We keep losing machining-centre customers who want a small fourth axis: a CNC rotary indexing table they can bolt down, plug into their control and use both for indexing and for cutting while it turns, with no end stop. Plan on 1,000 a year. Their fixtures and chucks expect a 125 mm faceplate with 12 mm T-slots and a 30 H7 centring bore, and 22 mm bar must pass right through. The axis sits 110 mm above the machine table to match their tailstocks, and the machine's T-slots are 18 mm. Most will stand it upright, some will lay it on its back. Upright, keep it under 220 mm tall and 480 mm long over everything, and under 40 kg with its motor.

It should reach 60 rpm and carry 75 N m of cutting torque while turning, slow feeds included. Stopped, it has to hold 140 N m, 8 kN of push on the faceplate and 350 N m of tipping, and tell the control when it's safe to cut. Indexing should be within 60 arc seconds. It lives in coolant and chips, so IP65. The machines offer a spare 230 V servo axis, 24 V, and shop air that can sag to 5.5 bar and goes up to 7.

I'd like the factory cost under €2,400 with the motor. We turn, mill up to five axes, grind and assemble ourselves. Around us are the usual subcontractors for mouldings, forgings, sheet metal, iron and light-alloy castings, heat treatment and coatings, plus the bearing and pneumatics dealers. Nobody in that circle grinds threads or gear teeth for us.

---

**What the cutter asks of the axis**

- Speed: 60 rpm from a 3,000 rpm servo allows a ratio of at most 50.
- Torque: a 4 N m motor at an efficiency of 0.57 needs a ratio of at least 75 / (4 × 0.57) = 33. At 1 rpm, where I expect an efficiency of only about 0.42, it would need 45.
- Tipping: 350 N m on a crossed roller bearing of 84.2 mm pitch counts as 2 × 350 / 0.0842 = 8.3 kN. The 8 kN push adds 0.44 × 8 = 3.5 kN.
- Holding: 140 N m with air at 5.5 bar. This sizes the brake.

**Turning it without play**

| Drive | Result at the brief's limits | Verdict |
|---|---|---|
| Direct-drive torque motor | at about 20 kPa air-cooled, 75 N m needs a rotor 150 mm across and 110 mm long, plus a ring encoder | too dear for €2,400 |
| Planetary servo reducer | about 3 arc minutes of play against a 60 arc second target | too loose |
| Single-start worm, 1:40 | inside the 33 to 50 window; play can be taken up | chosen |

The wheel has 40 teeth of module 2, so its pitch radius is 40 mm. Forty-five would cover feeds down to 1 rpm, but that wheel would be 2 × 48 = 96 mm across and would not pass the 90 mm bore behind the main bearing. The worm's pitch radius is 15 mm, which puts its axis 55 mm below the spindle, in the oil. At 75 N m the teeth carry 75 / 0.04 = 1.9 kN.

The teeth are cut with 0.03 mm of play, which is 155 arc seconds at 40 mm. The worm's two flanks therefore have leads of 0.985 and 1.015 times nominal, so each millimetre of shift toward the motor takes up 0.03 mm. The worm's thrust bearings sit in a sleeve that can move 4 mm, set by push and pull screws behind a round cover. The control approaches each station from the same side.

The motor stands in line with the worm. A belt would shorten the table but adds tensioning and another source of error, and in line the table is 425 mm long, inside the limit.

**Holding it on shop air**

The worm alone could hold the table, but cutting would then hammer the teeth across their play. A brake on the spindle takes that load.

| Clamp | Force and torque at 5.5 bar | Verdict |
|---|---|---|
| One 124 mm ring piston | 9,613 mm² × 0.55 = 5.3 kN; 90 N m after the springs | too weak |
| One piston of equal total area | 161 mm across | fits the height, but enlarges the rear of a housing with 2.4 kg to spare |
| Hydraulic clamp with intensifier | ample | costs an intensifier |
| Two 124 mm pistons in tandem | 17,840 mm² × 0.55 = 9.8 kN | chosen |

The pistons squeeze two rotating discs and a fixed one against the housing: four faces at 49 mm mean radius. Ten springs take 0.67 kN, leaving 9.1 kN × 4 × 0.1 × 0.049 m = 178 N m. Flexing the discs costs some of that; I estimate 160 N m.

Splined discs would bring back rotary play. These are clamped fast at one edge and flex instead. The rear rotating disc moves furthest, 0.3 mm over a 14.5 mm span at 0.4 mm thick: 3 × 206,000 × 0.4 × 0.3 / (0.91 × 14.5²) = 390 MPa. The fixed disc moves 0.2 mm over 11.5 mm, which gives about 410 MPa. Hardened spring strip yields above 1,000 MPa, but fatigue at the laser-cut edges and the fixed disc's spring slots isn't shown: the discs need a cycling test before release. Released, the gap is 0.3 mm at the piston but only 0.1 mm at the other three faces, so a 2 mm shim is ground to the step measured on each table.

The pressure switch reports "clamped" only above 5 bar, where the brake still holds about 140 N m, and "released" below 0.3 bar.

**One bearing, loaded from the front**

A single crossed roller bearing, 70 × 100 × 13, takes push, pull and tipping in 13 mm of depth; a spread pair would lengthen the spindle. The 86 mm wheel passes the 90 mm bore behind the bearing, so spindle, bearing, wheel and brake hub go in from the front as one unit. Six M5 screws at 8 N m give 6 × 8 / (0.17 × 0.005) = 56 kN on the outer ring. Tipping by a pull 55 mm off centre needs roughly 4 × 350 / 0.0842 + 350 / 0.055 = 23 kN.

Two 6 mm dowels carry the brake torque into the spindle: 140 / (2 × 0.024) = 2.9 kN each, or 103 MPa in shear.

**Keeping coolant out and oil in**

Lip seals close both spindle ends and the worm's input. A lip on the front ring runs in a groove of the faceplate and shields the front seal. The valve's exhaust purges the motor cover and leaves through a non-return valve low in its end wall.

**Materials and processes at 1,000 a year**

| Pieces | Material | Process and what it asks |
|---|---|---|
| Housing | cast iron GJL-300 | sand cast: 1° draft, fillets, 3.5 mm machining stock, a 50 mm clean-out for the sump core |
| Faceplate, spindle | 42CrMo4 | turned, milled or drilled, nitrided, ground |
| Worm | 31CrMoV9 | turned, nitrided, seats ground, flanks polished |
| Wheel | bronze CuSn12 | turned from cast tube; teeth milled on five axes, which saves a special hob for the unequal leads but takes longer |
| Sleeve, front ring | 42CrMo4 | turned from tube |
| Retainer, hub, pistons, cylinder, worm and rear covers | C45 | turned; standard O-ring grooves and lead-ins |
| Discs, spacers | spring steel | laser-cut from hardened strip |
| Motor plate, connector plate | S235, 8 and 4 mm | laser-cut, then machined and tapped |
| Backstop | C45 | milled from 70 × 25 mm flat bar |
| Motor cover and connector box | DC01, mostly 1.5 mm | laser-cut, bent at one radius, welded, powder coated |

A welded housing would need its oil room built up from many plates; casting gives it with one core. The cost aim also decides for plain C45 in the brake and sheet metal for the cover.

**Bought in**

Main bearing, two 30203 taper bearings, HK2016 needle bearing, 1.2 kW servo with 80 mm flange, bellows coupling, seals, valve, pressure switch, home sensor, sockets and fittings.

**Order of assembly**

1. Press the core plug, needle bearing and worm seal into the housing.
2. Build up the spindle; fit it and the front ring from the front.
3. Preload the worm in its sleeve, wind it into mesh, set the play, close the cover.
4. Measure and grind the shim; stack discs, springs, pistons and cylinder; close the rear.
5. Fit the faceplate and pointer.
6. Fit motor plate, sensor, valve, hoses and motor; tighten the coupling through the plugged hole in front.
7. Slide on the cover, earth it, plug in and close the connector plate.
8. Fill with 0.5 litre of oil, run in, measure.
9. Screw the backstop to the back.

**Check against the brief**

| Target | Verdict |
|---|---|
| 125 mm plate, 12 mm slots, 30 H7 bore | met |
| 22 mm bar | met: 25 mm throughout |
| Axis 110 mm, 18 mm T-slots | met, with two keys |
| Under 220 tall, 480 long | met: 192.5 and 425 mm |
| Under 40 kg with motor | met: 37.6 kg with the backstop |
| 60 rpm, no end stop | met: 66.75 rpm at 2,670 motor rpm, and nothing limits the turn |
| 75 N m while turning | missed at slow feeds: 4 × 40 × 0.57 = 91 N m from about 15 rpm up, but efficiency falls to about 0.42 at 1 rpm, giving 67 N m before seal drag; 75 N m there is for short peaks only. Before release it needs a servo of at least 6 N m continuous torque, still on an 80 mm flange because its axis lies only 55 mm above the base: 100 mm/min at the plate's rim is 0.25 rpm, where I expect an efficiency of about 0.37, and 6 × 40 × 0.37 = 89 N m leaves 14 N m for seal drag. Efficiency, drag and the supply of such a motor are still to be checked; the motor will be dearer and probably longer and heavier, with 55 mm and 2.4 kg to spare |
| Hold 140 N m at 5.5 bar | to be tested: 160 N m estimated at friction 0.1 |
| 8 kN and 350 N m | main bearing met by calculation: 11.8 kN against its rated 27.7 kN; the hold on the machine table is still to be tested and by calculation met with the backstop. Upright the keys lie along the push, and the clamps' friction alone falls short: at 0.1 that takes 8 / 0.1 = 80 kN, and two M12 studs at about 35 kN give 70 kN at best. So a backstop behind the housing takes the full 8 kN, at the cost of 160 mm of room on the machine table. Along the T-slots the backstop too holds only by friction, so it takes two M16 studs of its own at about 65 kN: 2 × 65 × 0.1 = 13 kN; without it a hard push can slide the table under the cutter. Push and tipping together make 8 × 0.11 + 0.35 = 1.2 kN m about the rear edge; the front stud alone resists 35 × 0.135 = 4.7 kN m |
| Safe-to-cut signal | to be tested with the brake: the switch is fitted, but at its 5 bar point the estimate leaves no margin over 140 N m; if the brake falls short there, the switch point must rise toward 5.5 bar |
| 60 arc seconds | to be tested: polishing does not true the worm's lead, so each table is measured and its error stored in the control |
| IP65 | to be tested |
| Spare 230 V axis, 24 V, air up to 7 bar | voltages met by motor, valve, switch and sensor; which encoders the customers' drives read must be asked of the buyer, and the brake proved at 7 bar |
| Upright or on its back | upright met; on its back still open, below |
| Under €2,400 | not costed, which must be done with the larger motor before release; served by the air brake, C45, sheet-metal cover and catalogue parts |

The model still has the 4 N m servo.

Trade-offs I accept, and what they leave open:

- The backstop is only 10 mm thick, so that the rear clamp's strap, up to 100 mm long and packed at its heel, reaches over it to the ledge 11 mm above the base. Two M6 screws draw the backstop against the housing; they are tightened fully only after its studs, so that it settles on the machine table.
- On its back, the table goes without the backstop and takes air at the top port and only 0.4 litre of oil. The connector box stands 53 mm behind the back face and its sockets 81 mm, so the cover must overhang the machine table or the housing needs a riser. Not settled for this position: how the housing is clamped on its base side (a groove in its top takes clamps on the other), and how the main bearing, then above the oil, is lubricated.
- The 16 mm foot slot takes an M12 stud in an 18 mm T-nut, not M16.
- The drive must limit the motor to 5.5 N m to protect the wheel's teeth. Only below 1 rpm may it give 6 N m, since friction then leaves the teeth less: at most 6 × 40 × 0.42 = 101 N m, against 5.5 × 40 × 0.57 = 125 N m at 15 rpm. The teeth's strength and wear at these torques have yet to be calculated, and the limit set to suit.

design.py (build123d, millimetres) builds the pieces and their assembly, and ends with product, the parts list, where each made piece names the folder of its shop programs. Its other words: bodies: what moves as one, the first standing still; joins: how the copies of a body hold; joints: a tree, each at 0 in the pose drawn; after: joints that move first; stops: copies that meet at the end of a range; couples: gears, screws, belts and cables; followers: pushed along until they touch; springs: their two ends; cables: drawn only; order: each copy with the way it comes from, and how far; show: about six seconds of the product at work; stands: false if it is held, hung or bolted down; mounted: what a wall, door or bench holds; bends: pressed aside as the other moves; part_of: the larger machine; carries: the load of its use; yearly: how many are made in a year; spec: the ratings, loads, sizes and flows of such a product; harnesses: wires and cables with their ends, holds and runs, cut to length; fills: oil, gas, sand, potting or vacuum in a vessel, not drawn; tolerances: datums, sizes and fits that matter, by piece. Part 1 of 3:

FILE: design.py
"""CNC rotary table, 125 mm: servo motor, dual-lead worm 1:40, air brake with two pistons."""
from collections import namedtuple
from math import atan2, cos, degrees, hypot, pi, radians, sin, sqrt, tan

from build123d import *


Thread = namedtuple("Thread", "d pitch drill clear", defaults=[None])
M3, M4, M5 = Thread(3, 0.5, 2.5, 3.4), Thread(4, 0.7, 3.3, 4.5), Thread(5, 0.8, 4.2, 5.5)
M6, M8, M10 = Thread(6, 1, 5, 6.6), Thread(8, 1.25, 6.8, 9), Thread(10, 1.5, 8.5, 11)
M8X1, M16X15, M17X1, M20X15 = Thread(8, 1, 7), Thread(16, 1.5, 14.5), Thread(17, 1, 16), Thread(20, 1.5, 18.5)
G18, G14 = Thread(9.73, 0.907, 8.8), Thread(13.16, 1.337, 11.8)  # ISO 228 pipe threads
G38, G12 = Thread(16.66, 1.337, 15.5), Thread(20.96, 1.814, 19)
# Like holes on a face: places, diameter or thread, z of mouth and end; kind: drill, through, flat, ream or sink.
Holes = namedtuple("Holes", "at size mouth end kind", defaults=["drill"])
SINK = 2.24  # head of an ISO 10642 screw, in diameters
RUN_OUT = 3  # pitches of drilled hole under a blind thread


def polar(r, angle):
    return r * cos(radians(angle)), r * sin(radians(angle))


def circle(d, count, start=0):
    return [polar(d / 2, start + 360 * k / count) for k in range(count)]


def corners(x, y, width, height):
    return [(x + i * width / 2, y + j * height / 2) for i, j in ((-1, -1), (1, -1), (1, 1), (-1, 1))]


# Fits, on the diameter, and O-ring grooves
PRESS, REGISTER, SLIP, RUNNING, LOOSE = 0.03, 0.02, 0.06, 0.1, 0.4
PULL_UP = 0.3  # gap under a flange that clamps something else
LEAD_IN = 0.8
CORD, GROOVE_W, STATIC, SLIDING = 2.5, 3.2, 2, 2.15  # cord; groove width, and depth at rest and sliding

# Housing
CENTRE_H, HEIGHT, LEFT_X, RIGHT_X = 110, 192.5, -89, 108
FOOT_Y, FACE_Y, BACK_Y = 13, 32, 155
SLOPE, SLOPE_R, HEEL_R, EDGE_R, ROOT_R = 48, 20, 6, 3, 5
FOOT_H, RIB_X, RECESS_R = 20, 90, 22
WORM_Y, WORM_Z = 83, 55
DRAFT, STOCK = 1, 3.5  # the walls lean both ways from a parting through the worm's axis
BOLT_SLOT, BOLT_Y = 16, 20  # for an M12 stud in a DIN 508 T-nut M12 x 18
NUT_ROOM_W, NUT_ROOM_Z, NUT_ROOM_DEPTH, NUT_ROOM_R = 50, (19.5, 36), 12, 5
LEDGE_W, LEDGE_Z = 40, (11, 29)  # pocket at the back for the second holding-down clamp
CLAMP_GROOVE_Y, CLAMP_GROOVE_W, CLAMP_GROOVE_DEPTH, CLAMP_GROOVE_END = 121, 13, 7, 58
KEY_W, KEY_L, KEY_H, KEY_SUNK, KEY_Y = 18, 18, 10, 5, (38, 135)  # for the machine's 18 mm T-slot
BACKSTOP_W, BACKSTOP_L, BACKSTOP_T = 70, 160, 10  # takes the push along the T-slot; lower than the ledge, so that the rear clamp reaches over it
LUG_W, LUG_L, LUG_H = 12, 10, 23
BACKSTOP_SCREWS = [(side * 29, CENTRE_H - 16.5) for side in (-1, 1)]
BACKSTOP_STUDS, BACKSTOP_STUD_D = [(0, 108), (0, 142)], 17.5  # M16 studs in DIN 508 T-nuts M16 x 18
CLAMP_STUD_SLOT = ((0, 38), (0, 55), 14)  # for the rear clamp's M12 stud
WHEEL_BORE = 90
CHAMBER_Y = (68, 101)  # cored oil room
CHAMBER = [(-30, 20), (23, 20), (23, 76), (44, 76), (52, 85), (69, 85), (69, 101), (40, 101), (40, 119), (69, 119), (69, 158), (51, 176),
           (-29, 176), (-68, 137), (-68, 95), (-30, 95)]  # the left wall keeps the worm cover's top screw hole blind
SUMP = [((-52, 96), (48.5, 127), (9, 26)), ((-34, 44), (48.5, 127), (9, 37)), ((-30, 23), (53, CHAMBER_Y[1]), (9, 54))]  # x, y, z of its steps
CLEAN_OUT_X, CLEAN_OUT_D, CUP_D, CUP_H, CUP_SUNK = 60, 50, 50.2, 8, 0.7  # the sump's core print leaves through the base; fettled there and plugged
POCKET_X, POCKET_Y, POCKET_Z = 78, (46, 120), (92, 178)  # cored, behind the motor plate
CORE_R = 6

# The housing's faces, z outward
FRONT = Plane((0, FACE_Y, CENTRE_H), (1, 0, 0), (0, -1, 0))
BACK = Plane((0, BACK_Y, CENTRE_H), (1, 0, 0), (0, 1, 0))
LEFT = Plane((LEFT_X, WORM_Y, WORM_Z), (0, -1, 0), (-1, 0, 0))
RIGHT = Plane.YZ.offset(RIGHT_X)
DRIVE = RIGHT.shift_origin((RIGHT_X, WORM_Y, WORM_Z))
TOP = Plane.XY.offset(HEIGHT)
BASE = Plane((0, 0, 0), (-1, 0, 0), (0, 0, -1))
SLANT = Plane((LEFT_X + SLOPE / 2, 0, HEIGHT - SLOPE / 2), (1, 0, 1), (-1, 0, 1))

# Faceplate
TABLE_D, TABLE_T, TABLE_RECESS = 125, 29, 3
CENTRE_BORE, CENTRE_DEPTH, THROUGH_BORE = 30, 19, 25  # 30 H7
SLOTS, SLOT_W, SLOT_HEAD_W, SLOT_LIP, SLOT_DEPTH, SLOT_START = 4, 12, 20, 12, 20, 32  # DIN 650 T-slot 12
TICK_STEP, TICK_LONG_STEP, TICK_L, TICK_LONG_L, TICK_D, TICK_DEPTH = 2, 10, 2.5, 4.5, 1.5, 0.15  # every second degree
TICK_ZERO_L = 7  # the zero mark meets the pointer when a T-slot lies level
MAZE_D, MAZE_W, MAZE_DEPTH, MAZE_LIP_D = 113, 5, 2.5, 116.5  # a lip of the front ring runs in this groove and keeps coolant off the seal
CAP_D, CAP_T, TABLE_SEAT = 15, 4, 12
TABLE_SCREWS = circle(70, 4, 45)
TABLE_HOLES = [Holes(TABLE_SCREWS, M8.clear, 0, TABLE_T, "through"), Holes(TABLE_SCREWS, CAP_D, 0, TABLE_SEAT, "flat"),
               Holes(circle(53, 4, 30), M6, 0, 10)]

# Spindle and main bearing
BEARING_D, BEARING_OD, BEARING_W, BEARING_PITCH, BEARING_Y = 70, 100, 13, 84.2, 48
SPINDLE_Y, HEAD_D, HEAD_L, SHOULDER_D, SEAT_D, SEAT_END, TAIL_D, SPINDLE_L = TABLE_T - TABLE_RECESS, 90, 20, 80, 36, 83, 30, 128
JOURNAL_START = BEARING_Y - SPINDLE_Y
JOURNAL_END = JOURNAL_START + BEARING_W - PULL_UP
WHEEL_SCREWS, DISC_SCREWS = circle(52, 6), circle(48, 6, 30)
PIN_D, PIN_L, PIN_SUNK, PIN_HOLE = 6, 12, 7, 8
WHEEL_PINS, WHEEL_PIN_L = DISC_SCREWS[1::3], 45  # two dowels carry drive and brake torque from wheel and hub into the spindle
SPINDLE_HOLES = [Holes(TABLE_SCREWS, M8, 0, 13.5), Holes(WHEEL_SCREWS, M6, JOURNAL_END, JOURNAL_END - 12.5),
                 Holes(WHEEL_PINS, PIN_D, JOURNAL_END, JOURNAL_END - PIN_HOLE - 1, "ream")]
WHEEL_PIN_Y = SPINDLE_Y + JOURNAL_END - PIN_HOLE
FRONT_SEAL, REAR_SEAL, WORM_SEAL = (HEAD_D, 110, 8), (TAIL_D, 47, 7), (20, 35, 7)  # lip seals: shaft, bore, width
SEAL_SUNK, REAR_SEAL_SUNK = 0.5, 2  # the rear seal's dust lip runs clear of the spindle's chamfer

# Front ring
RING_Y, RING_D, RING_T, RING_SEAT = 30, 145, 9, 5.4
RING_SPIGOT_D, RING_SPIGOT_END, RING_NOSE_D, RING_BORE, RING_GROOVE = 120, 17, 99, 92, 12.3
RING_L = BEARING_Y - RING_Y
RING_SCREWS = circle(130, 6)
RING_HOLES = [Holes(RING_SCREWS, M5.clear, 0, RING_T, "through"), Holes(RING_SCREWS, 9.5, 0, RING_SEAT, "flat"),
              Holes(circle(130, 2, -21), M6, 0, RING_T, "through")]

# Worm gear
MODULE, TEETH, PRESSURE, WHEEL_W, BACKLASH = 2, 40, 20, 16, 0.03
LEAD, WHEEL_R, WHEEL_D = pi * MODULE, MODULE * TEETH / 2, MODULE * (TEETH + 3)
WORM_R = CENTRE_H - WORM_Z - WHEEL_R
FLANK_LEADS = (0.985 * LEAD, 1.015 * LEAD)  # dual lead: each mm toward the motor takes up 0.03 mm of play
RETAINER_Y, WHEEL_Y = BEARING_Y + BEARING_W, WORM_Y - WHEEL_W / 2
RETAINER_L, RETAINER_LIP, HUB_D = WHEEL_Y - RETAINER_Y, 8, 68
RETAINER_HOLES = [Holes(WHEEL_SCREWS, M6.clear, 0, RETAINER_L, "through"), Holes(WHEEL_PINS, PIN_D, 0, RETAINER_L + 1, "ream")]
WHEEL_HOLES = [Holes(WHEEL_SCREWS, M6.clear, 0, WHEEL_W, "through"), Holes(WHEEL_PINS, PIN_D, 0, WHEEL_W + 1, "ream")]

# Worm shaft and its bearings, along x from the wheel's middle
TAPER_D, TAPER_OD, TAPER_W, TAPER_CUP, TAPER_CONE, SLEEVE_RIB = 17, 40, 13.25, 11, 12, 3.5  # 30203, back to back
NEEDLE_D, NEEDLE_OD, NEEDLE_W, NEEDLE_X = 20, 26, 16, 28  # HK2016
WORM_START, SHOULDER_X, THREAD_X, JOURNAL_X, WORM_END = -81, -40, 20, 53, 75
NECK_D, RELIEF_D, RELIEF_W, THREAD_BEVEL, RAMP = 24, 15.4, 2.5, 1.5, 2
NUT_X = SHOULDER_X - 2 * TAPER_W - SLEEVE_RIB
RELIEF_X = NUT_X - 1.5
SLEEVE_X, SLEEVE_D, SLEEVE_L, SLEEVE_BORE, SLEEVE_FLANGE_D, SLEEVE_FLANGE_T, ADJUST = -70, 50, 34, 34, 69, 6, 4
SLEEVE_PLAY = 0.03  # the pressed cups take up a third of it
RIB_END = SHOULDER_X - TAPER_W - SLEEVE_X
PULL_SCREWS, PUSH_SCREWS = circle(60, 3, 90), circle(60, 3, 30)
SLEEVE_HOLES = [Holes(PULL_SCREWS, M5.clear, 0, SLEEVE_FLANGE_T, "through"), Holes(PUSH_SCREWS, M5, 0, SLEEVE_FLANGE_T, "through")]
WORM_ROOM_D, WORM_ROOM_END, COUPLING_ROOM_D, COUPLING_ROOM_X = 38, 26, 48, 54
COUPLING_X, COUPLING_D, COUPLING_L, COUPLING_HUB, SHAFT_D = 61, 40, 44, 14, 19

# Worm cover, access plug, window cover, pointer
LID_D, LID_T, LID_SUNK, LID_SPIGOT_D, LID_L, LID_HOLLOW, LID_GROOVE = 94, 4.5, 0.2, 70, 11, 40, 6
LID_SCREWS = circle(82, 4)
LID_HOLES = [Holes(LID_SCREWS, M4, 0, LID_T, "sink"), Holes(circle(82, 2, 45), M4, 0, LID_T, "through")]
PLUG_AT, PLUG_D, PLUG_HEAD, PLUG_L, PLUG_NECK_D, PLUG_NECK, PLUG_SLOT = (66, -69.5), 27, 4, 16, 17.5, 3, 1.5
PLUG_GLAND_D = 24
PANEL_AT, PANEL_W, PANEL_H, PANEL_T, PANEL_R, PANEL_SUNK = (19, 83), 70, 52, 3, 5, 0.2
PANEL_SCREWS, PANEL_SEAT = corners(0, 0, 60, 42), (PANEL_W + 1, PANEL_H + 1, PANEL_R + 0.5)
PANEL_HOLES = [Holes(PANEL_SCREWS, M3, PANEL_T, 0, "sink")]
WINDOW_AT, WINDOW_D, WINDOW_GLAND_D = (19, 86), 32, 41  # over the home dog
POINTER_R, POINTER_ANGLE, POINTER_W, POINTER_T, POINTER_TIP, POINTER_LAND = 82, 45, 11, 1.5, 6, 0.6
POINTER_PATH = [(5.5, 0), (-8, 0), (-8, 6), (-18.5, 6)]

BRAKE_Y, DISC_D, DISC_T, SPACER_T, LIFT = 111.5, 104, 0.4, 0.6, 0.3
CLAMP_D, PAD_BORE, SPACER_BORE = 64, 93, 127  # the discs flex over 14.5 mm inside the friction faces and 11.5 outside: about 400 MPa
SHIM_T = 2  # ground at assembly to the measured step from hub to brake face, so that each gap holds within 0.02
BRAKE_BORE, VENT_BORE, REAR_SPIGOT_D = 134, 135.5, 137  # stepped, so that no O-ring touches a port on its way in
STEP_Y, STEP_LEAD_IN = (127, 137.8), 0.6
DISC_GAP = (SPACER_T - DISC_T) / 2
STROKE = LIFT + 3 * DISC_GAP
DISC_Y = (BRAKE_Y + DISC_GAP, BRAKE_Y + DISC_GAP + DISC_T + SPACER_T)
HUB_Y, COLLAR_D, DISC_BORE = WHEEL_Y + WHEEL_W, 73, TAIL_D + 1
HUB_L, HUB_SEAT = DISC_Y[0] - SHIM_T - HUB_Y, 9.3
HUB_HOLES = [Holes(WHEEL_SCREWS, M6.clear, HUB_L, 0, "through"), Holes(WHEEL_SCREWS, 11, HUB_L, HUB_SEAT, "flat"),
             Holes(DISC_SCREWS, M6, HUB_L, HUB_L - 9.2), Holes(WHEEL_PINS, PIN_D, 0, PIN_HOLE, "ream")]
CLAMP_Y, CLAMP_T = DISC_Y[1] + DISC_T, 5
CLAMP_HOLES = [Holes(DISC_SCREWS, M6, CLAMP_T, 0, "sink")]
PISTON_Y, PISTON_D, PISTON_L, PISTON_GROOVE, GUIDE_D, STEM_D = CLAMP_Y + LIFT, 124, 11, 6.2, 56, 70
STEM_Y, STEM_L, STOP_Y = PISTON_Y + PISTON_L, 8.2, 140
REAR_PISTON_L, REAR_PISTON_GROOVE = STOP_Y - STEM_Y, 10.3
CYLINDER_Y, STEM_GLAND_D = BRAKE_Y + SPACER_T + DISC_T, STEM_D - RUNNING + 2 * SLIDING
CYLINDER_L, WALL_START, WALL_END, WALL_GROOVE, CYLINDER_GROOVES = STOP_Y - CYLINDER_Y, 12.5, 18.5, 13.9, (4, 21.5)
VENT_D, VENT_Z, CYLINDER_STEP = 1.5, 19.4, 20.3
AIRWAYS, AIRWAY_W, AIRWAY_DEPTH, AIRWAY_START, GALLERY_D = 4, 6, 1.5, 50, 130
SPRINGS, SPRING_CIRCLE, PIN_START = 10, 116, -18
SPRING_D, SPRING_WIRE, SPRING_COILS, SPRING_FREE, SPRING_POCKET = 7, 1.1, 3, 10.5, 6.5
SPRING_L = PISTON_Y - BRAKE_Y + SPRING_POCKET
SPRING_AT, PIN_AT = circle(SPRING_CIRCLE, SPRINGS), circle(SPRING_CIRCLE, 2, PIN_START)
NOTCH_W, NOTCH_DEPTH, NOTCH_R = PIN_D + 0.03, 5, SPRING_CIRCLE / 2 - 0.5  # the piston's play is less than the worm's backlash
REAR_Y, REAR_D, REAR_BORE, GUIDE_GROOVE = 118.8, 157, 38, 1.4
GUIDE_L = STOP_Y - REAR_Y
REAR_GROOVE, REAR_FLANGE, REAR_L = GUIDE_L + 3, GUIDE_L + 7.5, GUIDE_L + 14.5
REAR_SCREWS = circle(146, 12)
REAR_HOLES = [Holes(REAR_SCREWS, M4, REAR_L, REAR_FLANGE, "sink")]

# Motor plate
PLATE_T, PLATE_Z = 8, (0.5, 192)
MOTOR_SQ, MOTOR_L, MOTOR_SPIGOT, MOTOR_FLANGE, MOTOR_SHAFT_L = 80, 191, 70, 8, 35  # servo 80 flange
MOTOR_SCREWS = [(WORM_Y + y, WORM_Z + z) for y, z in circle(90, 4, 45)]
PLATE_SCREWS = [(35, 28), (35, 100), (35, 170), (137, 28), (137, 72), (137, 151)]
PLATE_PINS = [(35, 50), (137, 50)]
PIN_SLOT = [(PLATE_PINS[1][0] + side, PLATE_PINS[1][1]) for side in (-1, 1)]
HOOD_SCREWS = [(y, z) for z in (187.5, 6) for y in (18.5, 149.5)]
SUPPLY_AT, BRAKE_AT, SWITCH_AT, VENT_AT = (STOP_Y, 168), (STOP_Y, 124), (STOP_Y, 96), (130.5, 139)
VALVE_AT, EARTH_AT, BREATHER_AT = (82, 145), (40, 116), (75, 150)
POSTS, POST_L, POST_FLATS = [(60, 104), (130, 110)], 100, 10  # the cables are tied to these
VALVE_SCREWS = [(VALVE_AT[0] + side * 17.5, VALVE_AT[1] - 9) for side in (-1, 1)]
DOG_Y, DOG_D, DOG_T, DOG_R, DOG_W = 96, 79, 8, 42, 12
SENSOR_AT, SENSOR_X, SENSOR_SEAT, SENSOR_WINDOW = (99, CENTRE_H), DOG_R + 0.8, 70, (40, 30, 8)
PLATE_HOLES = [Holes(at, size, PLATE_T, 0, "through") for at, size in (
    (PLATE_SCREWS + [VENT_AT], M6.clear), ([SUPPLY_AT, BRAKE_AT, SWITCH_AT], 15),
    (MOTOR_SCREWS + POSTS, M6), (HOOD_SCREWS + [EARTH_AT], M4), (VALVE_SCREWS, M3))] + [Holes(PLATE_PINS, PIN_D, PLATE_T, -1, "ream")]

# Motor cover (hood) and its connector box
SHEET, BEND_R, FLANGE_T = 1.5, 2, 3
GASKET_T, SQUEEZED, STOP_D = 3, 2, 7  # closed-cell nitrile foam; the screws tighten on steel stops
HOOD_X, HOOD_END = RIGHT_X + PLATE_T + FLANGE_T, 324
HOOD_Y, HOOD_HALF, HOOD_FLOOR_HALF, FLOOR_Z, KNEE_Z, EAVE_Z, RIDGE_Z = 84, 69, 55, 4, 20, 181, 192
ROOF_FALL = (RIDGE_Z - EAVE_Z) / HOOD_HALF
ROOF_SEAM = (HOOD_Y + 20, RIDGE_Z - 20 * ROOF_FALL)
HOOD_SIDE = [(HOOD_FLOOR_HALF, FLOOR_Z), (HOOD_HALF, KNEE_Z), (HOOD_HALF, EAVE_Z)]
HOOD_FRONT = [(HOOD_Y, FLOOR_Z), *[(HOOD_Y - y, z) for y, z in HOOD_SIDE], (HOOD_Y, RIDGE_Z), ROOF_SEAM]
HOOD_REAR = [ROOF_SEAM, *[(HOOD_Y + y, z) for y, z in HOOD_SIDE[::-1]], (HOOD_Y, FLOOR_Z)]
SEAL_AT, SEAL_LOOP, SEAL_W, SEAL_T, SEAL_GROOVE = (HOOD_Y, 95.5), (134.5, 177, 18), 4, 4, 2.6  # the hood's gasket lies in a groove of the motor plate
BOX_X, BOX_W, BOX_BACK, BOX_FLOOR = 148, 116, 208, 115
BOX_LID = [(HOOD_Y + SHEET / ROOF_FALL, RIDGE_Z), (BOX_BACK, RIDGE_Z), (BOX_BACK, BOX_FLOOR)]
BOX_TROUGH = [(BOX_W, RIDGE_Z - SHEET), (BOX_W, BOX_FLOOR), (0, BOX_FLOOR), (0, RIDGE_Z - SHEET)]
BOX_NOSE_Y = 101
PORT_Z, PORT_W, PORT_H, PORT_CORNER = 152, 88, 48, 8
SOCKETS_W, SOCKETS_H, SOCKETS_T, SOCKETS_ROW = 114, 72, 4, -6
POWER_AT, ENCODER_AT, SIGNAL_AT = [(k * 30, SOCKETS_ROW) for k in (-1, 0, 1)]
PASSAGE, TRIM_T, TRIM_GRIP = (100, 32, 12), 1, 3  # the hood's cable opening and the trim on its edge
HOOD_EARTH_AT, LID_EARTH_AT = (-22, 19), (-32, 15)
PURGE_AT = (126, 14.5)  # the brake's exhaust purges the hood and leaves at its floor, with any water
SOCKETS_SCREWS, CLINCH_D = corners(0, 0, 100, 58), 5.4
SOCKETS_HOLES = [Holes(at, size, SOCKETS_T, 0, "through") for at, size in (([POWER_AT, ENCODER_AT], M20X15), ([SIGNAL_AT], M16X15), ([LID_EARTH_AT], M4))]

# The housing's bores (diameter, floor) and holes, face by face
RING_FLOOR = FACE_Y - RING_Y - RING_T - PULL_UP
BRAKE_FLOOR, REAR_FLOOR = BRAKE_Y - BACK_Y, REAR_Y + REAR_FLANGE - PULL_UP - BACK_Y
LID_FLOOR, SLEEVE_FLOOR = -LID_SUNK - LID_T, LEFT_X - SLEEVE_X - SLEEVE_FLANGE_T - ADJUST
PANEL_FLOOR, COUPLING_FLOOR = -PANEL_SUNK - PANEL_T, COUPLING_ROOM_X - RIGHT_X
FRONT_BORES = [(RING_D + LOOSE, RING_FLOOR), (RING_SPIGOT_D, FACE_Y - RING_Y - RING_SPIGOT_END - 0.5),
               (BEARING_OD, FACE_Y - RETAINER_Y), (WHEEL_BORE, FACE_Y - BRAKE_Y - 1)]
BACK_BORES = [(REAR_D + LOOSE, REAR_FLOOR), (REAR_SPIGOT_D, STEP_Y[1] - BACK_Y), (VENT_BORE, STEP_Y[0] - BACK_Y), (BRAKE_BORE, BRAKE_FLOOR)]
LEFT_BORES = [(LID_D + LOOSE, LID_FLOOR), (LID_SPIGOT_D, SLEEVE_FLOOR), (SLEEVE_D, LEFT_X - CHAMBER[0][0] - 1),
              (WORM_ROOM_D, LEFT_X - WORM_ROOM_END), (NEEDLE_OD - PRESS, LEFT_X - COUPLING_ROOM_X + WORM_SEAL[2] - 1)]
RIGHT_BORES = [(COUPLING_ROOM_D, COUPLING_FLOOR), (WORM_SEAL[1], COUPLING_FLOOR - WORM_SEAL[2] - SEAL_SUNK)]
STEP_MOUTHS = [(d, z - BACK_Y) for d, z in zip((BRAKE_BORE, VENT_BORE), STEP_Y)]
DRIVE_MOUTHS = [(WORM_SEAL[1], COUPLING_FLOOR), (NEEDLE_OD - PRESS, RIGHT_BORES[1][1])]
GLASS_AT, GLASS_SEAT, DRAIN_AT, DRAIN_SEAT = (3, 64), -8, (-56, -26), -3
FILLER_AT, FILLER_SEAT = (2, 69), -5.5
INLET_AT, TOP_PORT_AT, EYE_AT = (91, CENTRE_H - SUPPLY_AT[1]), (75, 144), (65, 93)
REAR_DRAINS = [(-42, 96), (-29, CENTRE_H - WORM_Z - DRAIN_AT[1])]  # the second joins the side drain to the sump
FRONT_HOLES = [Holes(RING_SCREWS, M5, RING_FLOOR, RING_FLOOR - 10.5), Holes([PLUG_AT], PLUG_D + 0.5, 0, -PLUG_HEAD, "flat"),
               Holes([PLUG_AT], PLUG_GLAND_D, -PLUG_HEAD, -PLUG_HEAD - STATIC, "flat"), Holes([PLUG_AT], M20X15, -PLUG_HEAD, -19),
               Holes([PLUG_AT], M20X15.drill, -PLUG_HEAD, -44, "flat"), Holes([polar(POINTER_R, POINTER_ANGLE)], M5, 0, -9)]
BACK_HOLES = [Holes(REAR_SCREWS, M4, REAR_FLOOR, REAR_FLOOR - 10.5), Holes(SPRING_AT, SPRING_D + 0.5, BRAKE_FLOOR, BRAKE_FLOOR - SPRING_POCKET, "flat"),
              Holes(PIN_AT, PIN_D, BRAKE_FLOOR, BRAKE_FLOOR - PIN_HOLE, "ream"), Holes([INLET_AT], G14, 0, -12.5),
              Holes(REAR_DRAINS, G18, 0, -10.5), Holes(REAR_DRAINS, G18.drill, 0, -34),
              Holes(BACKSTOP_SCREWS, M6, 0, -13)]
LEFT_HOLES = [Holes(LID_SCREWS, M4, LID_FLOOR, LID_FLOOR - 9), Holes(PULL_SCREWS, M5, SLEEVE_FLOOR, SLEEVE_FLOOR - 16),
              Holes([GLASS_AT], 32, 0, GLASS_SEAT, "flat"), Holes([GLASS_AT], G12, GLASS_SEAT, -19),
              Holes([DRAIN_AT], 15, 0, DRAIN_SEAT, "flat"), Holes([DRAIN_AT], G18, DRAIN_SEAT, -14), Holes([DRAIN_AT], 7, DRAIN_SEAT, LEFT_X - REAR_DRAINS[1][0]),
              Holes([(-38, -41), (-67, -41)], 2.5, 0, -6)]
RIGHT_HOLES = [Holes(PLATE_SCREWS, M6, 0, -14), Holes(PLATE_PINS, PIN_D, 0, -PIN_HOLE, "ream"), Holes([SUPPLY_AT, BRAKE_AT, SWITCH_AT], G18, 0, -8.5),
               Holes([SUPPLY_AT], 4, 0, TOP_PORT_AT[0] - RIGHT_X), Holes([BRAKE_AT, SWITCH_AT, VENT_AT], 4, 0, -48),
               Holes([SENSOR_AT], 20, POCKET_X - RIGHT_X, SENSOR_SEAT - RIGHT_X, "flat"),
               Holes([SENSOR_AT], M8X1, SENSOR_SEAT - RIGHT_X, WHEEL_BORE / 2 - RIGHT_X - 1, "through"),
               Holes([BREATHER_AT], G18, POCKET_X - RIGHT_X, POCKET_X - RIGHT_X - 10, "through")]
TOP_HOLES = [Holes([(PANEL_AT[0] + x, PANEL_AT[1] + y) for x, y in PANEL_SCREWS], M3, PANEL_FLOOR, PANEL_FLOOR - 6),
             Holes([WINDOW_AT], WINDOW_D, PANEL_FLOOR, -24, "flat"), Holes([WINDOW_AT], WINDOW_GLAND_D, PANEL_FLOOR, PANEL_FLOOR - STATIC, "flat"),
             Holes([EYE_AT], M10, 0, -18), Holes([TOP_PORT_AT], G14, 0, -14), Holes([TOP_PORT_AT], G14.drill, 0, -27)]
SLANT_HOLES = [Holes([FILLER_AT], 25, 0, FILLER_SEAT, "flat"), Holes([FILLER_AT], G38, FILLER_SEAT, -19),
               Holes([FILLER_AT], G38.drill, FILLER_SEAT, -32, "flat"), Holes(corners(-4.5, 116, 31, 58), 2.5, 0, -6)]
BASE_HOLES = [Holes([(0, KEY_Y[0])], M6, -KEY_SUNK, -NUT_ROOM_Z[0] - 2), Holes([(0, KEY_Y[1])], M6, -KEY_SUNK, -16)]
KEY_SEAT, KEY_R = 6.5, 2
KEY_HOLES = [Holes([(0, 0)], M6.clear, 0, -KEY_H, "through"), Holes([(0, 0)], 11, 0, -KEY_SEAT, "flat")]


# Features
def rod(d, z0, z1, mode=Mode.ADD):
    with Locations((0, 0, (z0 + z1) / 2)):
        Cylinder(d / 2, abs(z1 - z0), mode=mode)


def bore(d, z0, z1):
    rod(d, z0, z1, Mode.SUBTRACT)


def groove(inner, outer, z, width=GROOVE_W):
    add(washer(inner, outer, width).moved(Pos(0, 0, z)), mode=Mode.SUBTRACT)


def hexagon(flats, z0, z1, mode=Mode.ADD):
    with BuildPart() as prism:
        with BuildSketch(Plane.XY.offset(z0)):
            RegularPolygon(flats / 2, 6, major_radius=False, rotation=30)
        extrude(amount=z1 - z0)
    add(prism.part, mode=mode)


def drill(rows, face=Plane.XY):
    for at, size, mouth, end, kind in rows:
        way = 1 if end > mouth else -1
        with Locations(*[face.location * Pos(*p) for p in at]):
            if kind == "sink":
                bore(size.clear, mouth, end)
                with Locations(Plane((0, 0, mouth), z_dir=(0, 0, way))):
                    Cone(SINK * size.d / 2, 0, SINK * size.d / 2, align=(Align.CENTER, Align.CENTER, Align.MIN), mode=Mode.SUBTRACT)
            elif isinstance(size, Thread):
                bore(size.d, mouth, end)
                if kind != "through":
                    bore(size.drill, end, end + way * RUN_OUT * size.pitch)
            else:
                bore(size, mouth, end)


def rims(part, *places, face=Plane.XY):
    """The round edges at each (diameter, z)."""
    return [e for e in part.edges().filter_by(GeomType.CIRCLE) for d, z in places
            if abs(2 * e.radius - d) < 0.15 and abs(face.to_local_coords(e.arc_center).Z - z) < 0.01]


def washer(inner, outer, thick):
    with BuildPart() as ring:
        rod(outer, 0, thick)
        bore(inner, 0, thick)
    return ring.part


def revolved(*section):
    with BuildPart() as ring:
        with BuildSketch(Plane.XZ):
            Polygon(*section, align=None)
        revolve(axis=Axis.Z)
    return ring.part


def bent(path, thick=SHEET, radius=BEND_R):
    """Section of a sheet that lies to the right of the path."""
    legs = [Vector(b) - Vector(a) for a, b in zip(path, path[1:])]
    with BuildSketch() as section:
        with BuildLine():
            FilletPolyline(*path, radius=[radius + thick * (a.cross(b).Z < 0) for a, b in zip(legs, legs[1:])])
            offset(amount=thick, side=Side.RIGHT)
        make_face()
    return section.sketch


# Made pieces
def housing_casting():
    with BuildPart() as casting:
        with BuildSketch(Plane.XZ.offset(-WORM_Y)) as outline:
            Polygon((LEFT_X, -STOCK), (RIGHT_X + STOCK, -STOCK), (RIGHT_X + STOCK, HEIGHT), (LEFT_X + SLOPE, HEIGHT), (LEFT_X, HEIGHT - SLOPE), align=None)
            fillet([v for v in outline.vertices() if v.X < 0 < v.Y], SLOPE_R)
            fillet([v for v in outline.vertices() if v.X < 0 and v.Y < 0], HEEL_R)
        extrude(amount=WORM_Y - FOOT_Y, taper=DRAFT)
        extrude(casting.faces().sort_by(Axis.Y)[-1], amount=BACK_Y + STOCK - WORM_Y, taper=DRAFT)
        with BuildSketch(Plane.XZ.offset(-FACE_Y)):  # the recess leaves the foot and the side rib
            with Locations((RIB_X, FOOT_H)):
                RectangleRounded(2 * HEIGHT, 2 * HEIGHT, RECESS_R, align=(Align.MAX, Align.MIN))
        extrude(amount=FACE_Y, taper=-2 * DRAFT, mode=Mode.SUBTRACT)
        floor = casting.faces().filter_by(Axis.Y).sort_by(Axis.Y)[1]
        fillet([e for e in floor.edges() if e.center().X > RIB_X - RECESS_R or e.center().Z < FOOT_H + 1], ROOT_R)
        ahead = [e for e in casting.edges() if e.bounding_box().max.Y < FACE_Y + 0.1]
        outer = [e for e in ahead if e.center().X < LEFT_X + SLOPE + 5 or e.center().Z > HEIGHT - 3]
        inner = [e for e in ahead if e.center().Y < FOOT_Y + 0.1 and e.center().X < RIB_X + 2 and e.center().Z > FOOT_H - 2]
        fillet(outer + inner, EDGE_R)
    return casting.part


def oil_core():
    with BuildPart() as core:
        with BuildSketch(Plane.XZ.offset(-CHAMBER_Y[1])) as chamber:
            Polygon(*CHAMBER, align=None)
            fillet(chamber.vertices(), CORE_R)
        extrude(amount=CHAMBER_Y[1] - CHAMBER_Y[0])
        fillet(core.faces().filter_by(Axis.Y).edges(), EDGE_R)
        for spans in SUMP:
            pan = Pos(*[sum(span) / 2 for span in spans]) * Box(*[high - low for low, high in spans], mode=Mode.PRIVATE)
            add(pan.fillet(EDGE_R, pan.edges()))
    return core.part


def pocket_core(end=RIGHT_X):
    with BuildPart() as core:
        with Locations((POCKET_X, POCKET_Y[0], POCKET_Z[0])):
            Box(end - POCKET_X, POCKET_Y[1] - POCKET_Y[0], POCKET_Z[1] - POCKET_Z[0], align=Align.MIN)
        fillet(core.edges().filter_by_position(Axis.X, 0, end - 1), CORE_R)
    return core.part


def make_housing():
    with BuildPart() as housing:
        add(housing_casting())
        for face in (BASE, BACK, RIGHT):
            split(bisect_by=face, keep=Keep.BOTTOM)
        add([oil_core(), pocket_core()], mode=Mode.SUBTRACT)
        for face, steps in ((FRONT, FRONT_BORES), (BACK, BACK_BORES), (LEFT, LEFT_BORES), (DRIVE, RIGHT_BORES)):
            with Locations(face):
                for d, floor in steps:
                    bore(d, 0, floor)
        for face, d, z in ((FRONT, RING_SPIGOT_D, RING_FLOOR), (BACK, REAR_SPIGOT_D, REAR_FLOOR), (LEFT, LID_SPIGOT_D, LID_FLOOR)):
            chamfer(rims(housing, (d, z), face=face), LEAD_IN)
        chamfer(rims(housing, *DRIVE_MOUTHS, face=DRIVE) + rims(housing, *STEP_MOUTHS, face=BACK), STEP_LEAD_IN)
        with Locations((CLEAN_OUT_X, WORM_Y)):
            bore(CLEAN_OUT_D, 0, SUMP[0][2][0] + 1)
        with BuildSketch(FRONT.offset(-NUT_ROOM_DEPTH)):  # room for the holding-down nut
            with Locations((0, NUT_ROOM_Z[0] - CENTRE_H)):
                RectangleRounded(NUT_ROOM_W, NUT_ROOM_Z[1] - NUT_ROOM_Z[0], NUT_ROOM_R, align=(Align.CENTER, Align.MIN))
        extrude(amount=FACE_Y + NUT_ROOM_DEPTH, mode=Mode.SUBTRACT)
        with BuildSketch(BACK):
            with Locations((0, CENTRE_H - sum(LEDGE_Z) / 2)):
                RectangleRounded(LEDGE_W, LEDGE_Z[1] - LEDGE_Z[0], NUT_ROOM_R)
        extrude(amount=-NUT_ROOM_DEPTH, mode=Mode.SUBTRACT)
        with BuildSketch():  # bolt slot
            SlotCenterToCenter(2 * BOLT_Y, BOLT_SLOT, rotation=90)
        extrude(amount=FOOT_H + ROOT_R, mode=Mode.SUBTRACT)
        Box(KEY_W, 2 * BACK_Y, 2 * KEY_SUNK, mode=Mode.SUBTRACT)  # keyway
        with BuildSketch(TOP):  # groove for clamps; on its back the table takes air at the top, and the motor cover overhangs the machine's table
            SlotCenterPoint((LEFT_X, CLAMP_GROOVE_Y), (CLAMP_GROOVE_END, CLAMP_GROOVE_Y), CLAMP_GROOVE_W)
        extrude(amount=-CLAMP_GROOVE_DEPTH, mode=Mode.SUBTRACT)
        with BuildSketch(TOP):
            with Locations(PANEL_AT):
                RectangleRounded(*PANEL_SEAT)
        extrude(amount=PANEL_FLOOR, mode=Mode.SUBTRACT)
        for face, rows in ((FRONT, FRONT_HOLES), (BACK, BACK_HOLES), (LEFT, LEFT_HOLES), (RIGHT, RIGHT_HOLES),
                           (TOP, TOP_HOLES), (SLANT, SLANT_HOLES), (BASE, BASE_HOLES)):
            drill(rows, face)
    return housing.part


def make_faceplate():
    with BuildPart() as table:
        rod(TABLE_D, 0, TABLE_T)
        bore(THROUGH_BORE, 0, TABLE_T)
        bore(CENTRE_BORE, 0, CENTRE_DEPTH)
        bore(HEAD_D, SPINDLE_Y, TABLE_T)
        chamfer(rims(table, (TABLE_D, 0), (CENTRE_BORE, 0), (THROUGH_BORE, CENTRE_DEPTH)), LEAD_IN)
        for width, top in ((SLOT_W, 0), (SLOT_HEAD_W, SLOT_LIP)):
            with BuildSketch(Plane.XY.offset(top)):
                with PolarLocations(TABLE_D / 2, SLOTS):
                    SlotCenterToCenter(TABLE_D - 2 * SLOT_START, width)
            extrude(amount=SLOT_DEPTH - top, mode=Mode.SUBTRACT)
        drill(TABLE_HOLES)
        groove(MAZE_D - MAZE_W, MAZE_D + MAZE_W, TABLE_T - MAZE_DEPTH, MAZE_DEPTH)
        for step, length in ((360, TICK_ZERO_L), (TICK_LONG_STEP, TICK_LONG_L), (TICK_STEP, TICK_L)):
            with PolarLocations((TABLE_D + TICK_D) / 2 - TICK_DEPTH, 360 // step, -POINTER_ANGLE):
                bore(TICK_D, TABLE_T - length, TABLE_T)
    return table.part


def make_spindle():
    with BuildPart() as spindle:
        for d, end in ((HEAD_D - REGISTER, HEAD_L), (SHOULDER_D, JOURNAL_START), (BEARING_D, JOURNAL_END), (SEAT_D - REGISTER, SEAT_END), (TAIL_D, SPINDLE_L)):
            rod(d, 0, end)
        bore(THROUGH_BORE, 0, SPINDLE_L)
        chamfer(rims(spindle, (HEAD_D, 0), (BEARING_D, JOURNAL_END), (SEAT_D, SEAT_END), (TAIL_D, SPINDLE_L)), LEAD_IN)
        drill(SPINDLE_HOLES)
    return spindle.part


def make_front_ring():
    with BuildPart() as ring:
        for d, end in ((RING_D, RING_T), (RING_SPIGOT_D - SLIP, RING_SPIGOT_END), (RING_NOSE_D, RING_L)):
            rod(d, 0, end)
        rod(MAZE_LIP_D, -MAZE_DEPTH, 0)
        bore(RING_BORE, 0, RING_L)
        bore(FRONT_SEAL[1], -MAZE_DEPTH, FRONT_SEAL[2] + SEAL_SUNK)
        chamfer(rims(ring, (RING_D, 0), (FRONT_SEAL[1], -MAZE_DEPTH), (RING_SPIGOT_D, RING_SPIGOT_END)), LEAD_IN)
        groove(RING_SPIGOT_D - 2 * STATIC, RING_SPIGOT_D, RING_GROOVE)
        drill(RING_HOLES)
    return ring.part


def make_bearing_retainer():
    with BuildPart() as retainer:
        rod(SHOULDER_D, 0, RETAINER_LIP)
        rod(HUB_D, 0, RETAINER_L)
        bore(SEAT_D, 0, RETAINER_L)
        drill(RETAINER_HOLES)
    return retainer.part


def wheel_blank():
    with BuildPart() as blank:
        add(washer(SEAT_D, WHEEL_D, WHEEL_W))
        with Locations((0, 0, WHEEL_W / 2)):  # throat
            Torus(WHEEL_R + WORM_R, WORM_R - MODULE, mode=Mode.SUBTRACT)
    return blank.part


def wheel_flank(side, lead, z):
    """From root to tip, the flank that rolls on the worm's section, z beside the wheel's middle."""
    advance, slope = lead / (2 * pi), tan(radians(PRESSURE))
    deepest = sqrt((WORM_R + 1.05 * MODULE) ** 2 - z ** 2)
    for k in range(6):
        reach = deepest + (WORM_R - 1.5 * MODULE - deepest) * k / 5
        r = hypot(reach, z)
        along = advance * atan2(z, reach) + side * (LEAD / 4 - BACKLASH / 2 + (r - WORM_R) * slope)
        x = WHEEL_R + WORM_R - reach
        y = (x - advance * TEETH) / (side * slope * reach / r - advance * z / r ** 2)
        yield polar(hypot(x, y), degrees(atan2(y, x) + (along - y) / (advance * TEETH) - side * pi / TEETH))


def make_worm_wheel():
    with BuildPart() as gap:
        for z in (k * (WHEEL_W + 1) / 6 for k in range(-3, 4)):
            with BuildSketch(Plane.XY.offset(WHEEL_W / 2 + z)):
                with BuildLine():
                    one, other = [Spline(*wheel_flank(side, lead, z)) for side, lead in zip((1, -1), FLANK_LEADS)]
                    root = WHEEL_R + WORM_R - sqrt((WORM_R + 1.3 * MODULE) ** 2 - z ** 2)
                    ThreePointArc(one @ 0, (one @ 0 + other @ 0).normalized() * root, other @ 0)
                    Line(one @ 1, other @ 1)
                make_face()
        loft()
    with BuildPart() as wheel:
        add(wheel_blank())
        drill(WHEEL_HOLES)
        with PolarLocations(0, TEETH, 180 / TEETH):
            add(gap.part, mode=Mode.SUBTRACT)
    return wheel.part


def worm_blank():
    tip = 2 * (WORM_R + MODULE)
    with BuildPart() as blank:
        rod(TAPER_D, WORM_START, SHOULDER_X)
        rod(NECK_D, SHOULDER_X, 0)
        rod(tip, -THREAD_X, THREAD_X)
        rod(NEEDLE_D, 0, JOURNAL_X)
        rod(SHAFT_D, 0, WORM_END)
        with Locations((0, 0, JOURNAL_X + RAMP / 2)):  # lead-in for the needles and the seal
            Cone(NEEDLE_D / 2, SHAFT_D / 2, RAMP)
        chamfer(rims(blank, (tip, -THREAD_X), (tip, THREAD_X)), THREAD_BEVEL)
        chamfer(rims(blank, (TAPER_D, WORM_START), (SHAFT_D, WORM_END)), LEAD_IN)
        groove(RELIEF_D, NECK_D, RELIEF_X, RELIEF_W)
    return blank.part


def worm_gap(turn):
    """The gap between two turns of the thread, in a plane through the axis."""
    low, high = [[(WORM_R + rise, turn * lead + side * (LEAD / 4 + rise * tan(radians(PRESSURE)))) for rise in (-1.25 * MODULE, 1.1 * MODULE)]
                 for side, lead in zip((-1, 1), FLANK_LEADS)]
    with BuildSketch(Plane.XZ) as gap:
        Polygon(*low, *high[::-1], align=None)
    return gap.sketch.face()


def make_worm_shaft():
    with BuildPart() as worm:
        add(worm_blank())
        for turn in range(-4, 4):
            path = Edge.make_helix(LEAD, LEAD, WORM_R, center=(0, 0, turn * LEAD))
            sweep([worm_gap(turn), worm_gap(turn + 1)], path, multisection=True, is_frenet=True, mode=Mode.SUBTRACT)
    return worm.part


def make_worm_sleeve():
    with BuildPart() as sleeve:  # shifted and locked by push and pull screws
        rod(SLEEVE_FLANGE_D, 0, SLEEVE_FLANGE_T)
        rod(SLEEVE_D - SLEEVE_PLAY, 0, SLEEVE_L)
        bore(SLEEVE_BORE, 0, SLEEVE_L)
        bore(TAPER_OD - PRESS, 0, RIB_END - SLEEVE_RIB)
        bore(TAPER_OD - PRESS, RIB_END, SLEEVE_L)
        chamfer(rims(sleeve, (TAPER_OD, 0), (TAPER_OD, SLEEVE_L), (SLEEVE_D, SLEEVE_L)), LEAD_IN)
        drill(SLEEVE_HOLES)
    return sleeve.part


def make_worm_cover():
    with BuildPart() as cover:
        rod(LID_D, 0, LID_T)
        rod(LID_SPIGOT_D - RUNNING, 0, LID_L)
        bore(LID_HOLLOW, LID_T, LID_L)
        chamfer(rims(cover, (LID_SPIGOT_D, LID_L)), LEAD_IN)
        groove(LID_SPIGOT_D - 2 * STATIC, LID_SPIGOT_D, LID_GROOVE)
        drill(LID_HOLES)
    return cover.part


def make_access_plug():
    with BuildPart() as plug:
        rod(PLUG_D, 0, PLUG_HEAD)
        rod(M20X15.d, 0, PLUG_L)
        chamfer(rims(plug, (M20X15.d, PLUG_L)), 1)
        chamfer(rims(plug, (PLUG_D, 0)), 0.5)
        groove(PLUG_NECK_D, PLUG_D, PLUG_HEAD, PLUG_NECK)
        Box(2 * PLUG_D, PLUG_SLOT, 2 * PLUG_SLOT, mode=Mode.SUBTRACT)
    return plug.part


def make_brake_hub():
    with BuildPart() as hub:
        add(washer(SEAT_D, HUB_D, HUB_L))
        add(washer(SEAT_D, COLLAR_D, DOG_Y - HUB_Y))  # keeps the home dog clear of the worm
        drill(HUB_HOLES)
    return hub.part


def make_home_dog():
    with BuildPart() as dog:
        with BuildSketch():
            Rectangle(DOG_R, DOG_W, align=(Align.MIN, Align.CENTER))
            Circle(DOG_R, mode=Mode.INTERSECT)
            Circle(DOG_D / 2)
            Circle((HUB_D + LOOSE) / 2, mode=Mode.SUBTRACT)
        extrude(amount=DOG_T)
        drill([Holes([(0, DOG_T / 2)], M4, -DOG_D / 2, 0, "through")], Plane.YZ)
    return dog.part


def hub_sheet(outer, thick):
    with BuildPart() as sheet:
        add(washer(DISC_BORE, outer, thick))
        drill([Holes(DISC_SCREWS, M6.clear, 0, thick)])
    return sheet.part


def make_disc_spacer():
    return hub_sheet(CLAMP_D, SPACER_T)


def make_disc_shim():
    return hub_sheet(CLAMP_D, SHIM_T)


def make_brake_disc():
    with BuildPart() as disc:
        add(hub_sheet(DISC_D, DISC_T))
        with PolarLocations((CLAMP_D + PAD_BORE) / 4, 6):  # oil holes, where the disc bends least
            bore(4, 0, DISC_T)
    return disc.part


def make_fixed_disc():
    with BuildPart() as disc:
        add(washer(PAD_BORE, BRAKE_BORE - LOOSE, DISC_T))
        with BuildSketch():  # the springs pass here, and the webs between flex
            with PolarLocations(SPRING_CIRCLE / 2, SPRINGS):
                SlotOverall(20, SPRING_D + 1.5, rotation=90)
        extrude(amount=DISC_T, mode=Mode.SUBTRACT)
        drill([Holes(PIN_AT, PIN_D + LOOSE, 0, DISC_T)])
    return disc.part


def make_outer_spacer():
    return washer(SPACER_BORE, BRAKE_BORE - LOOSE, SPACER_T)


def make_clamp_ring():
    with BuildPart() as ring:
        add(washer(DISC_BORE, CLAMP_D, CLAMP_T))
        drill(CLAMP_HOLES)
    return ring.part


def make_front_piston():
    with BuildPart() as piston:
        add(washer(GUIDE_D, PISTON_D - RUNNING, PISTON_L))
        bore(PAD_BORE, 0, 1)
        bore(CLAMP_D + 4, 0, CLAMP_T + 0.7)
        chamfer(rims(piston, (PISTON_D, PISTON_L), (GUIDE_D, PISTON_L)), LEAD_IN)
        groove(PISTON_D - 2 * SLIDING, PISTON_D, PISTON_GROOVE)
        with BuildSketch():  # notches for the pins that take the torque
            with PolarLocations(PISTON_D / 2, 2, PIN_START):
                SlotCenterToCenter(PISTON_D - 2 * NOTCH_R, NOTCH_W)
        extrude(amount=NOTCH_DEPTH, mode=Mode.SUBTRACT)
    return piston.part


def make_rear_piston():
    with BuildPart() as piston:
        rod(STEM_D - RUNNING, 0, STEM_L)
        rod(PISTON_D - RUNNING, STEM_L, REAR_PISTON_L)
        bore(GUIDE_D + 2, 0, REAR_PISTON_L)  # air passes round the guide to the front piston
        bore(PISTON_D - 12, REAR_PISTON_L - 1, REAR_PISTON_L)
        chamfer(rims(piston, (STEM_D, 0), (PISTON_D, STEM_L)), LEAD_IN)
        groove(PISTON_D - 2 * SLIDING, PISTON_D, REAR_PISTON_GROOVE)
        Box(PISTON_D, AIRWAY_W, 2 * AIRWAY_DEPTH, mode=Mode.SUBTRACT)
    return piston.part


def make_brake_cylinder():
    with BuildPart() as cylinder:
        add(washer(STEM_D, BRAKE_BORE - SLIP, CYLINDER_L))
        rod(VENT_BORE - SLIP, CYLINDER_STEP, CYLINDER_L)
        bore(PISTON_D, 0, WALL_START)
        bore(PISTON_D, WALL_END, CYLINDER_L)
        chamfer(rims(cylinder, (PISTON_D, 0), (PISTON_D, CYLINDER_L), (BRAKE_BORE, 0), (VENT_BORE, CYLINDER_L)), LEAD_IN)
        groove(STEM_D - 1, STEM_GLAND_D, WALL_GROOVE)
        for d, z in zip((BRAKE_BORE, VENT_BORE), CYLINDER_GROOVES):
            groove(d - 2 * STATIC, d, z)
        drill([Holes([(0, VENT_Z)], VENT_D, BRAKE_BORE / 2, 0)], Plane.YZ)  # vents the room before the rear piston
    return cylinder.part


def make_rear_cover():
    with BuildPart() as cover:
        for d, start in ((GUIDE_D - RUNNING, 0), (GALLERY_D, GUIDE_L), (REAR_SPIGOT_D - SLIP, GUIDE_L + AIRWAY_DEPTH), (REAR_D, REAR_FLANGE)):
            rod(d, start, REAR_L)
        bore(REAR_BORE, 0, REAR_L)
        bore(REAR_SEAL[1], REAR_L - REAR_SEAL[2] - REAR_SEAL_SUNK, REAR_L)
        chamfer(rims(cover, (REAR_SPIGOT_D, GUIDE_L + AIRWAY_DEPTH), (REAR_SEAL[1], REAR_L)), LEAD_IN)
        groove(GUIDE_D - 2 * SLIDING, GUIDE_D, GUIDE_GROOVE)
        groove(REAR_SPIGOT_D - 2 * STATIC, REAR_SPIGOT_D, REAR_GROOVE)
        with BuildSketch(Plane.XY.offset(GUIDE_L)):  # airways from the gallery, which meets the ports however the cover is turned
            with PolarLocations(GALLERY_D / 2, AIRWAYS):
                SlotCenterToCenter(GALLERY_D - 2 * AIRWAY_START, AIRWAY_W)
        extrude(amount=AIRWAY_DEPTH, mode=Mode.SUBTRACT)
        drill(REAR_HOLES)
    return cover.part


def make_return_spring():
    return washer(SPRING_D - 2 * SPRING_WIRE, SPRING_D, SPRING_L)  # the room that the fitted coil takes


def make_window_cover():
    with BuildPart() as cover:
        with BuildSketch():
            RectangleRounded(PANEL_W, PANEL_H, PANEL_R)
        extrude(amount=PANEL_T)
        drill(PANEL_HOLES)
    return cover.part


def make_pointer():
    tip = POINTER_PATH[-1][0]
    with BuildPart() as pointer:
        with BuildSketch(Plane.XZ):
            add(bent(POINTER_PATH, POINTER_T, POINTER_T))
        extrude(amount=POINTER_W, both=True)
        with BuildSketch():
            half = [(0, POINTER_W / 2), (tip + POINTER_TIP, POINTER_W / 2), (tip, POINTER_LAND / 2)]
            Polygon(*half, *[(x, -y) for x, y in half[::-1]], align=None)
            Circle(POINTER_W / 2)
            Circle(M5.clear / 2, mode=Mode.SUBTRACT)
        extrude(amount=POINTER_W, mode=Mode.INTERSECT)
    return pointer.part


def make_base_key():
    with BuildPart() as key:
        Box(KEY_W - REGISTER, KEY_L, KEY_H, align=(Align.CENTER, Align.CENTER, Align.MAX))
        fillet(key.edges().filter_by(Axis.Z), KEY_R)
        drill(KEY_HOLES)
    return key.part


def make_backstop():
    with BuildPart() as stop:
        Box(BACKSTOP_W, BACKSTOP_L, BACKSTOP_T, align=(Align.CENTER, Align.MIN, Align.MIN))
        with Locations(*[(x, 0) for x, _ in BACKSTOP_SCREWS]):  # the rear clamp passes between the lugs
            Box(LUG_W, LUG_L, LUG_H, align=(Align.CENTER, Align.MIN, Align.MIN))
        with BuildSketch():
            SlotCenterPoint(*CLAMP_STUD_SLOT)
        extrude(amount=BACKSTOP_T, mode=Mode.SUBTRACT)
        drill([Holes(BACKSTOP_STUDS, BACKSTOP_STUD_D, 0, BACKSTOP_T, "through")])
        drill([Holes(BACKSTOP_SCREWS, M6.clear, 0, LUG_L, "through")], BACK.offset(-BACK_Y))
    return stop.part


def plate_outline():
    with BuildSketch() as outline:
        with Locations((FOOT_Y, PLATE_Z[0])):
            RectangleRounded(BACK_Y - FOOT_Y, PLATE_Z[1] - PLATE_Z[0], 1, align=Align.MIN)
    return outline.sketch


def hood_outline():
    with BuildSketch() as outline:
        Polygon(*(HOOD_FRONT[1:-1] + HOOD_REAR[1:-1])[::-1], align=None)
        fillet(outline.vertices(), BEND_R + SHEET)
    return outline.sketch


def rounded(size, grow=0, at=(0, 0)):
    with BuildSketch() as outline:
        with Locations(at):
            RectangleRounded(size[0] + 2 * grow, size[1] + 2 * grow, size[2] + grow)
    return outline.sketch


def make_motor_plate():
    with BuildPart() as plate:
        extrude(plate_outline(), PLATE_T)
        extrude(rounded(SENSOR_WINDOW, at=SENSOR_AT), PLATE_T, mode=Mode.SUBTRACT)  # the home sensor is set and changed through this
        add(make_hood_gasket().moved(Pos(0, 0, PLATE_T - SEAL_GROOVE)), mode=Mode.SUBTRACT)
        with Locations((WORM_Y, WORM_Z)):
            bore(MOTOR_SPIGOT, 0, PLATE_T)
        drill(PLATE_HOLES)
        with BuildSketch():  # the second pin sits in a slot that points at the first
            SlotCenterPoint(PLATE_PINS[1], PIN_SLOT[0], PIN_D)
        extrude(amount=PLATE_T, mode=Mode.SUBTRACT)
    return plate.part


def make_hood_flange():
    with BuildPart() as flange:
        extrude(plate_outline(), FLANGE_T)
        extrude(rounded(SEAL_LOOP, -SEAL_W / 2, SEAL_AT), FLANGE_T, mode=Mode.SUBTRACT)
        drill([Holes(HOOD_SCREWS, M4.clear, 0, FLANGE_T)])
    return flange.part

def make_hood_gasket():
    with BuildPart() as gasket:
        extrude(rounded(SEAL_LOOP, SEAL_W / 2, SEAL_AT), SEAL_T)
        extrude(rounded(SEAL_LOOP, -SEAL_W / 2, SEAL_AT), SEAL_T, mode=Mode.SUBTRACT)
    return gasket.part


def make_hood_front():
    with BuildPart() as shell:
        extrude(bent(HOOD_FRONT), HOOD_END - HOOD_X, dir=(0, 0, 1))
    return shell.part
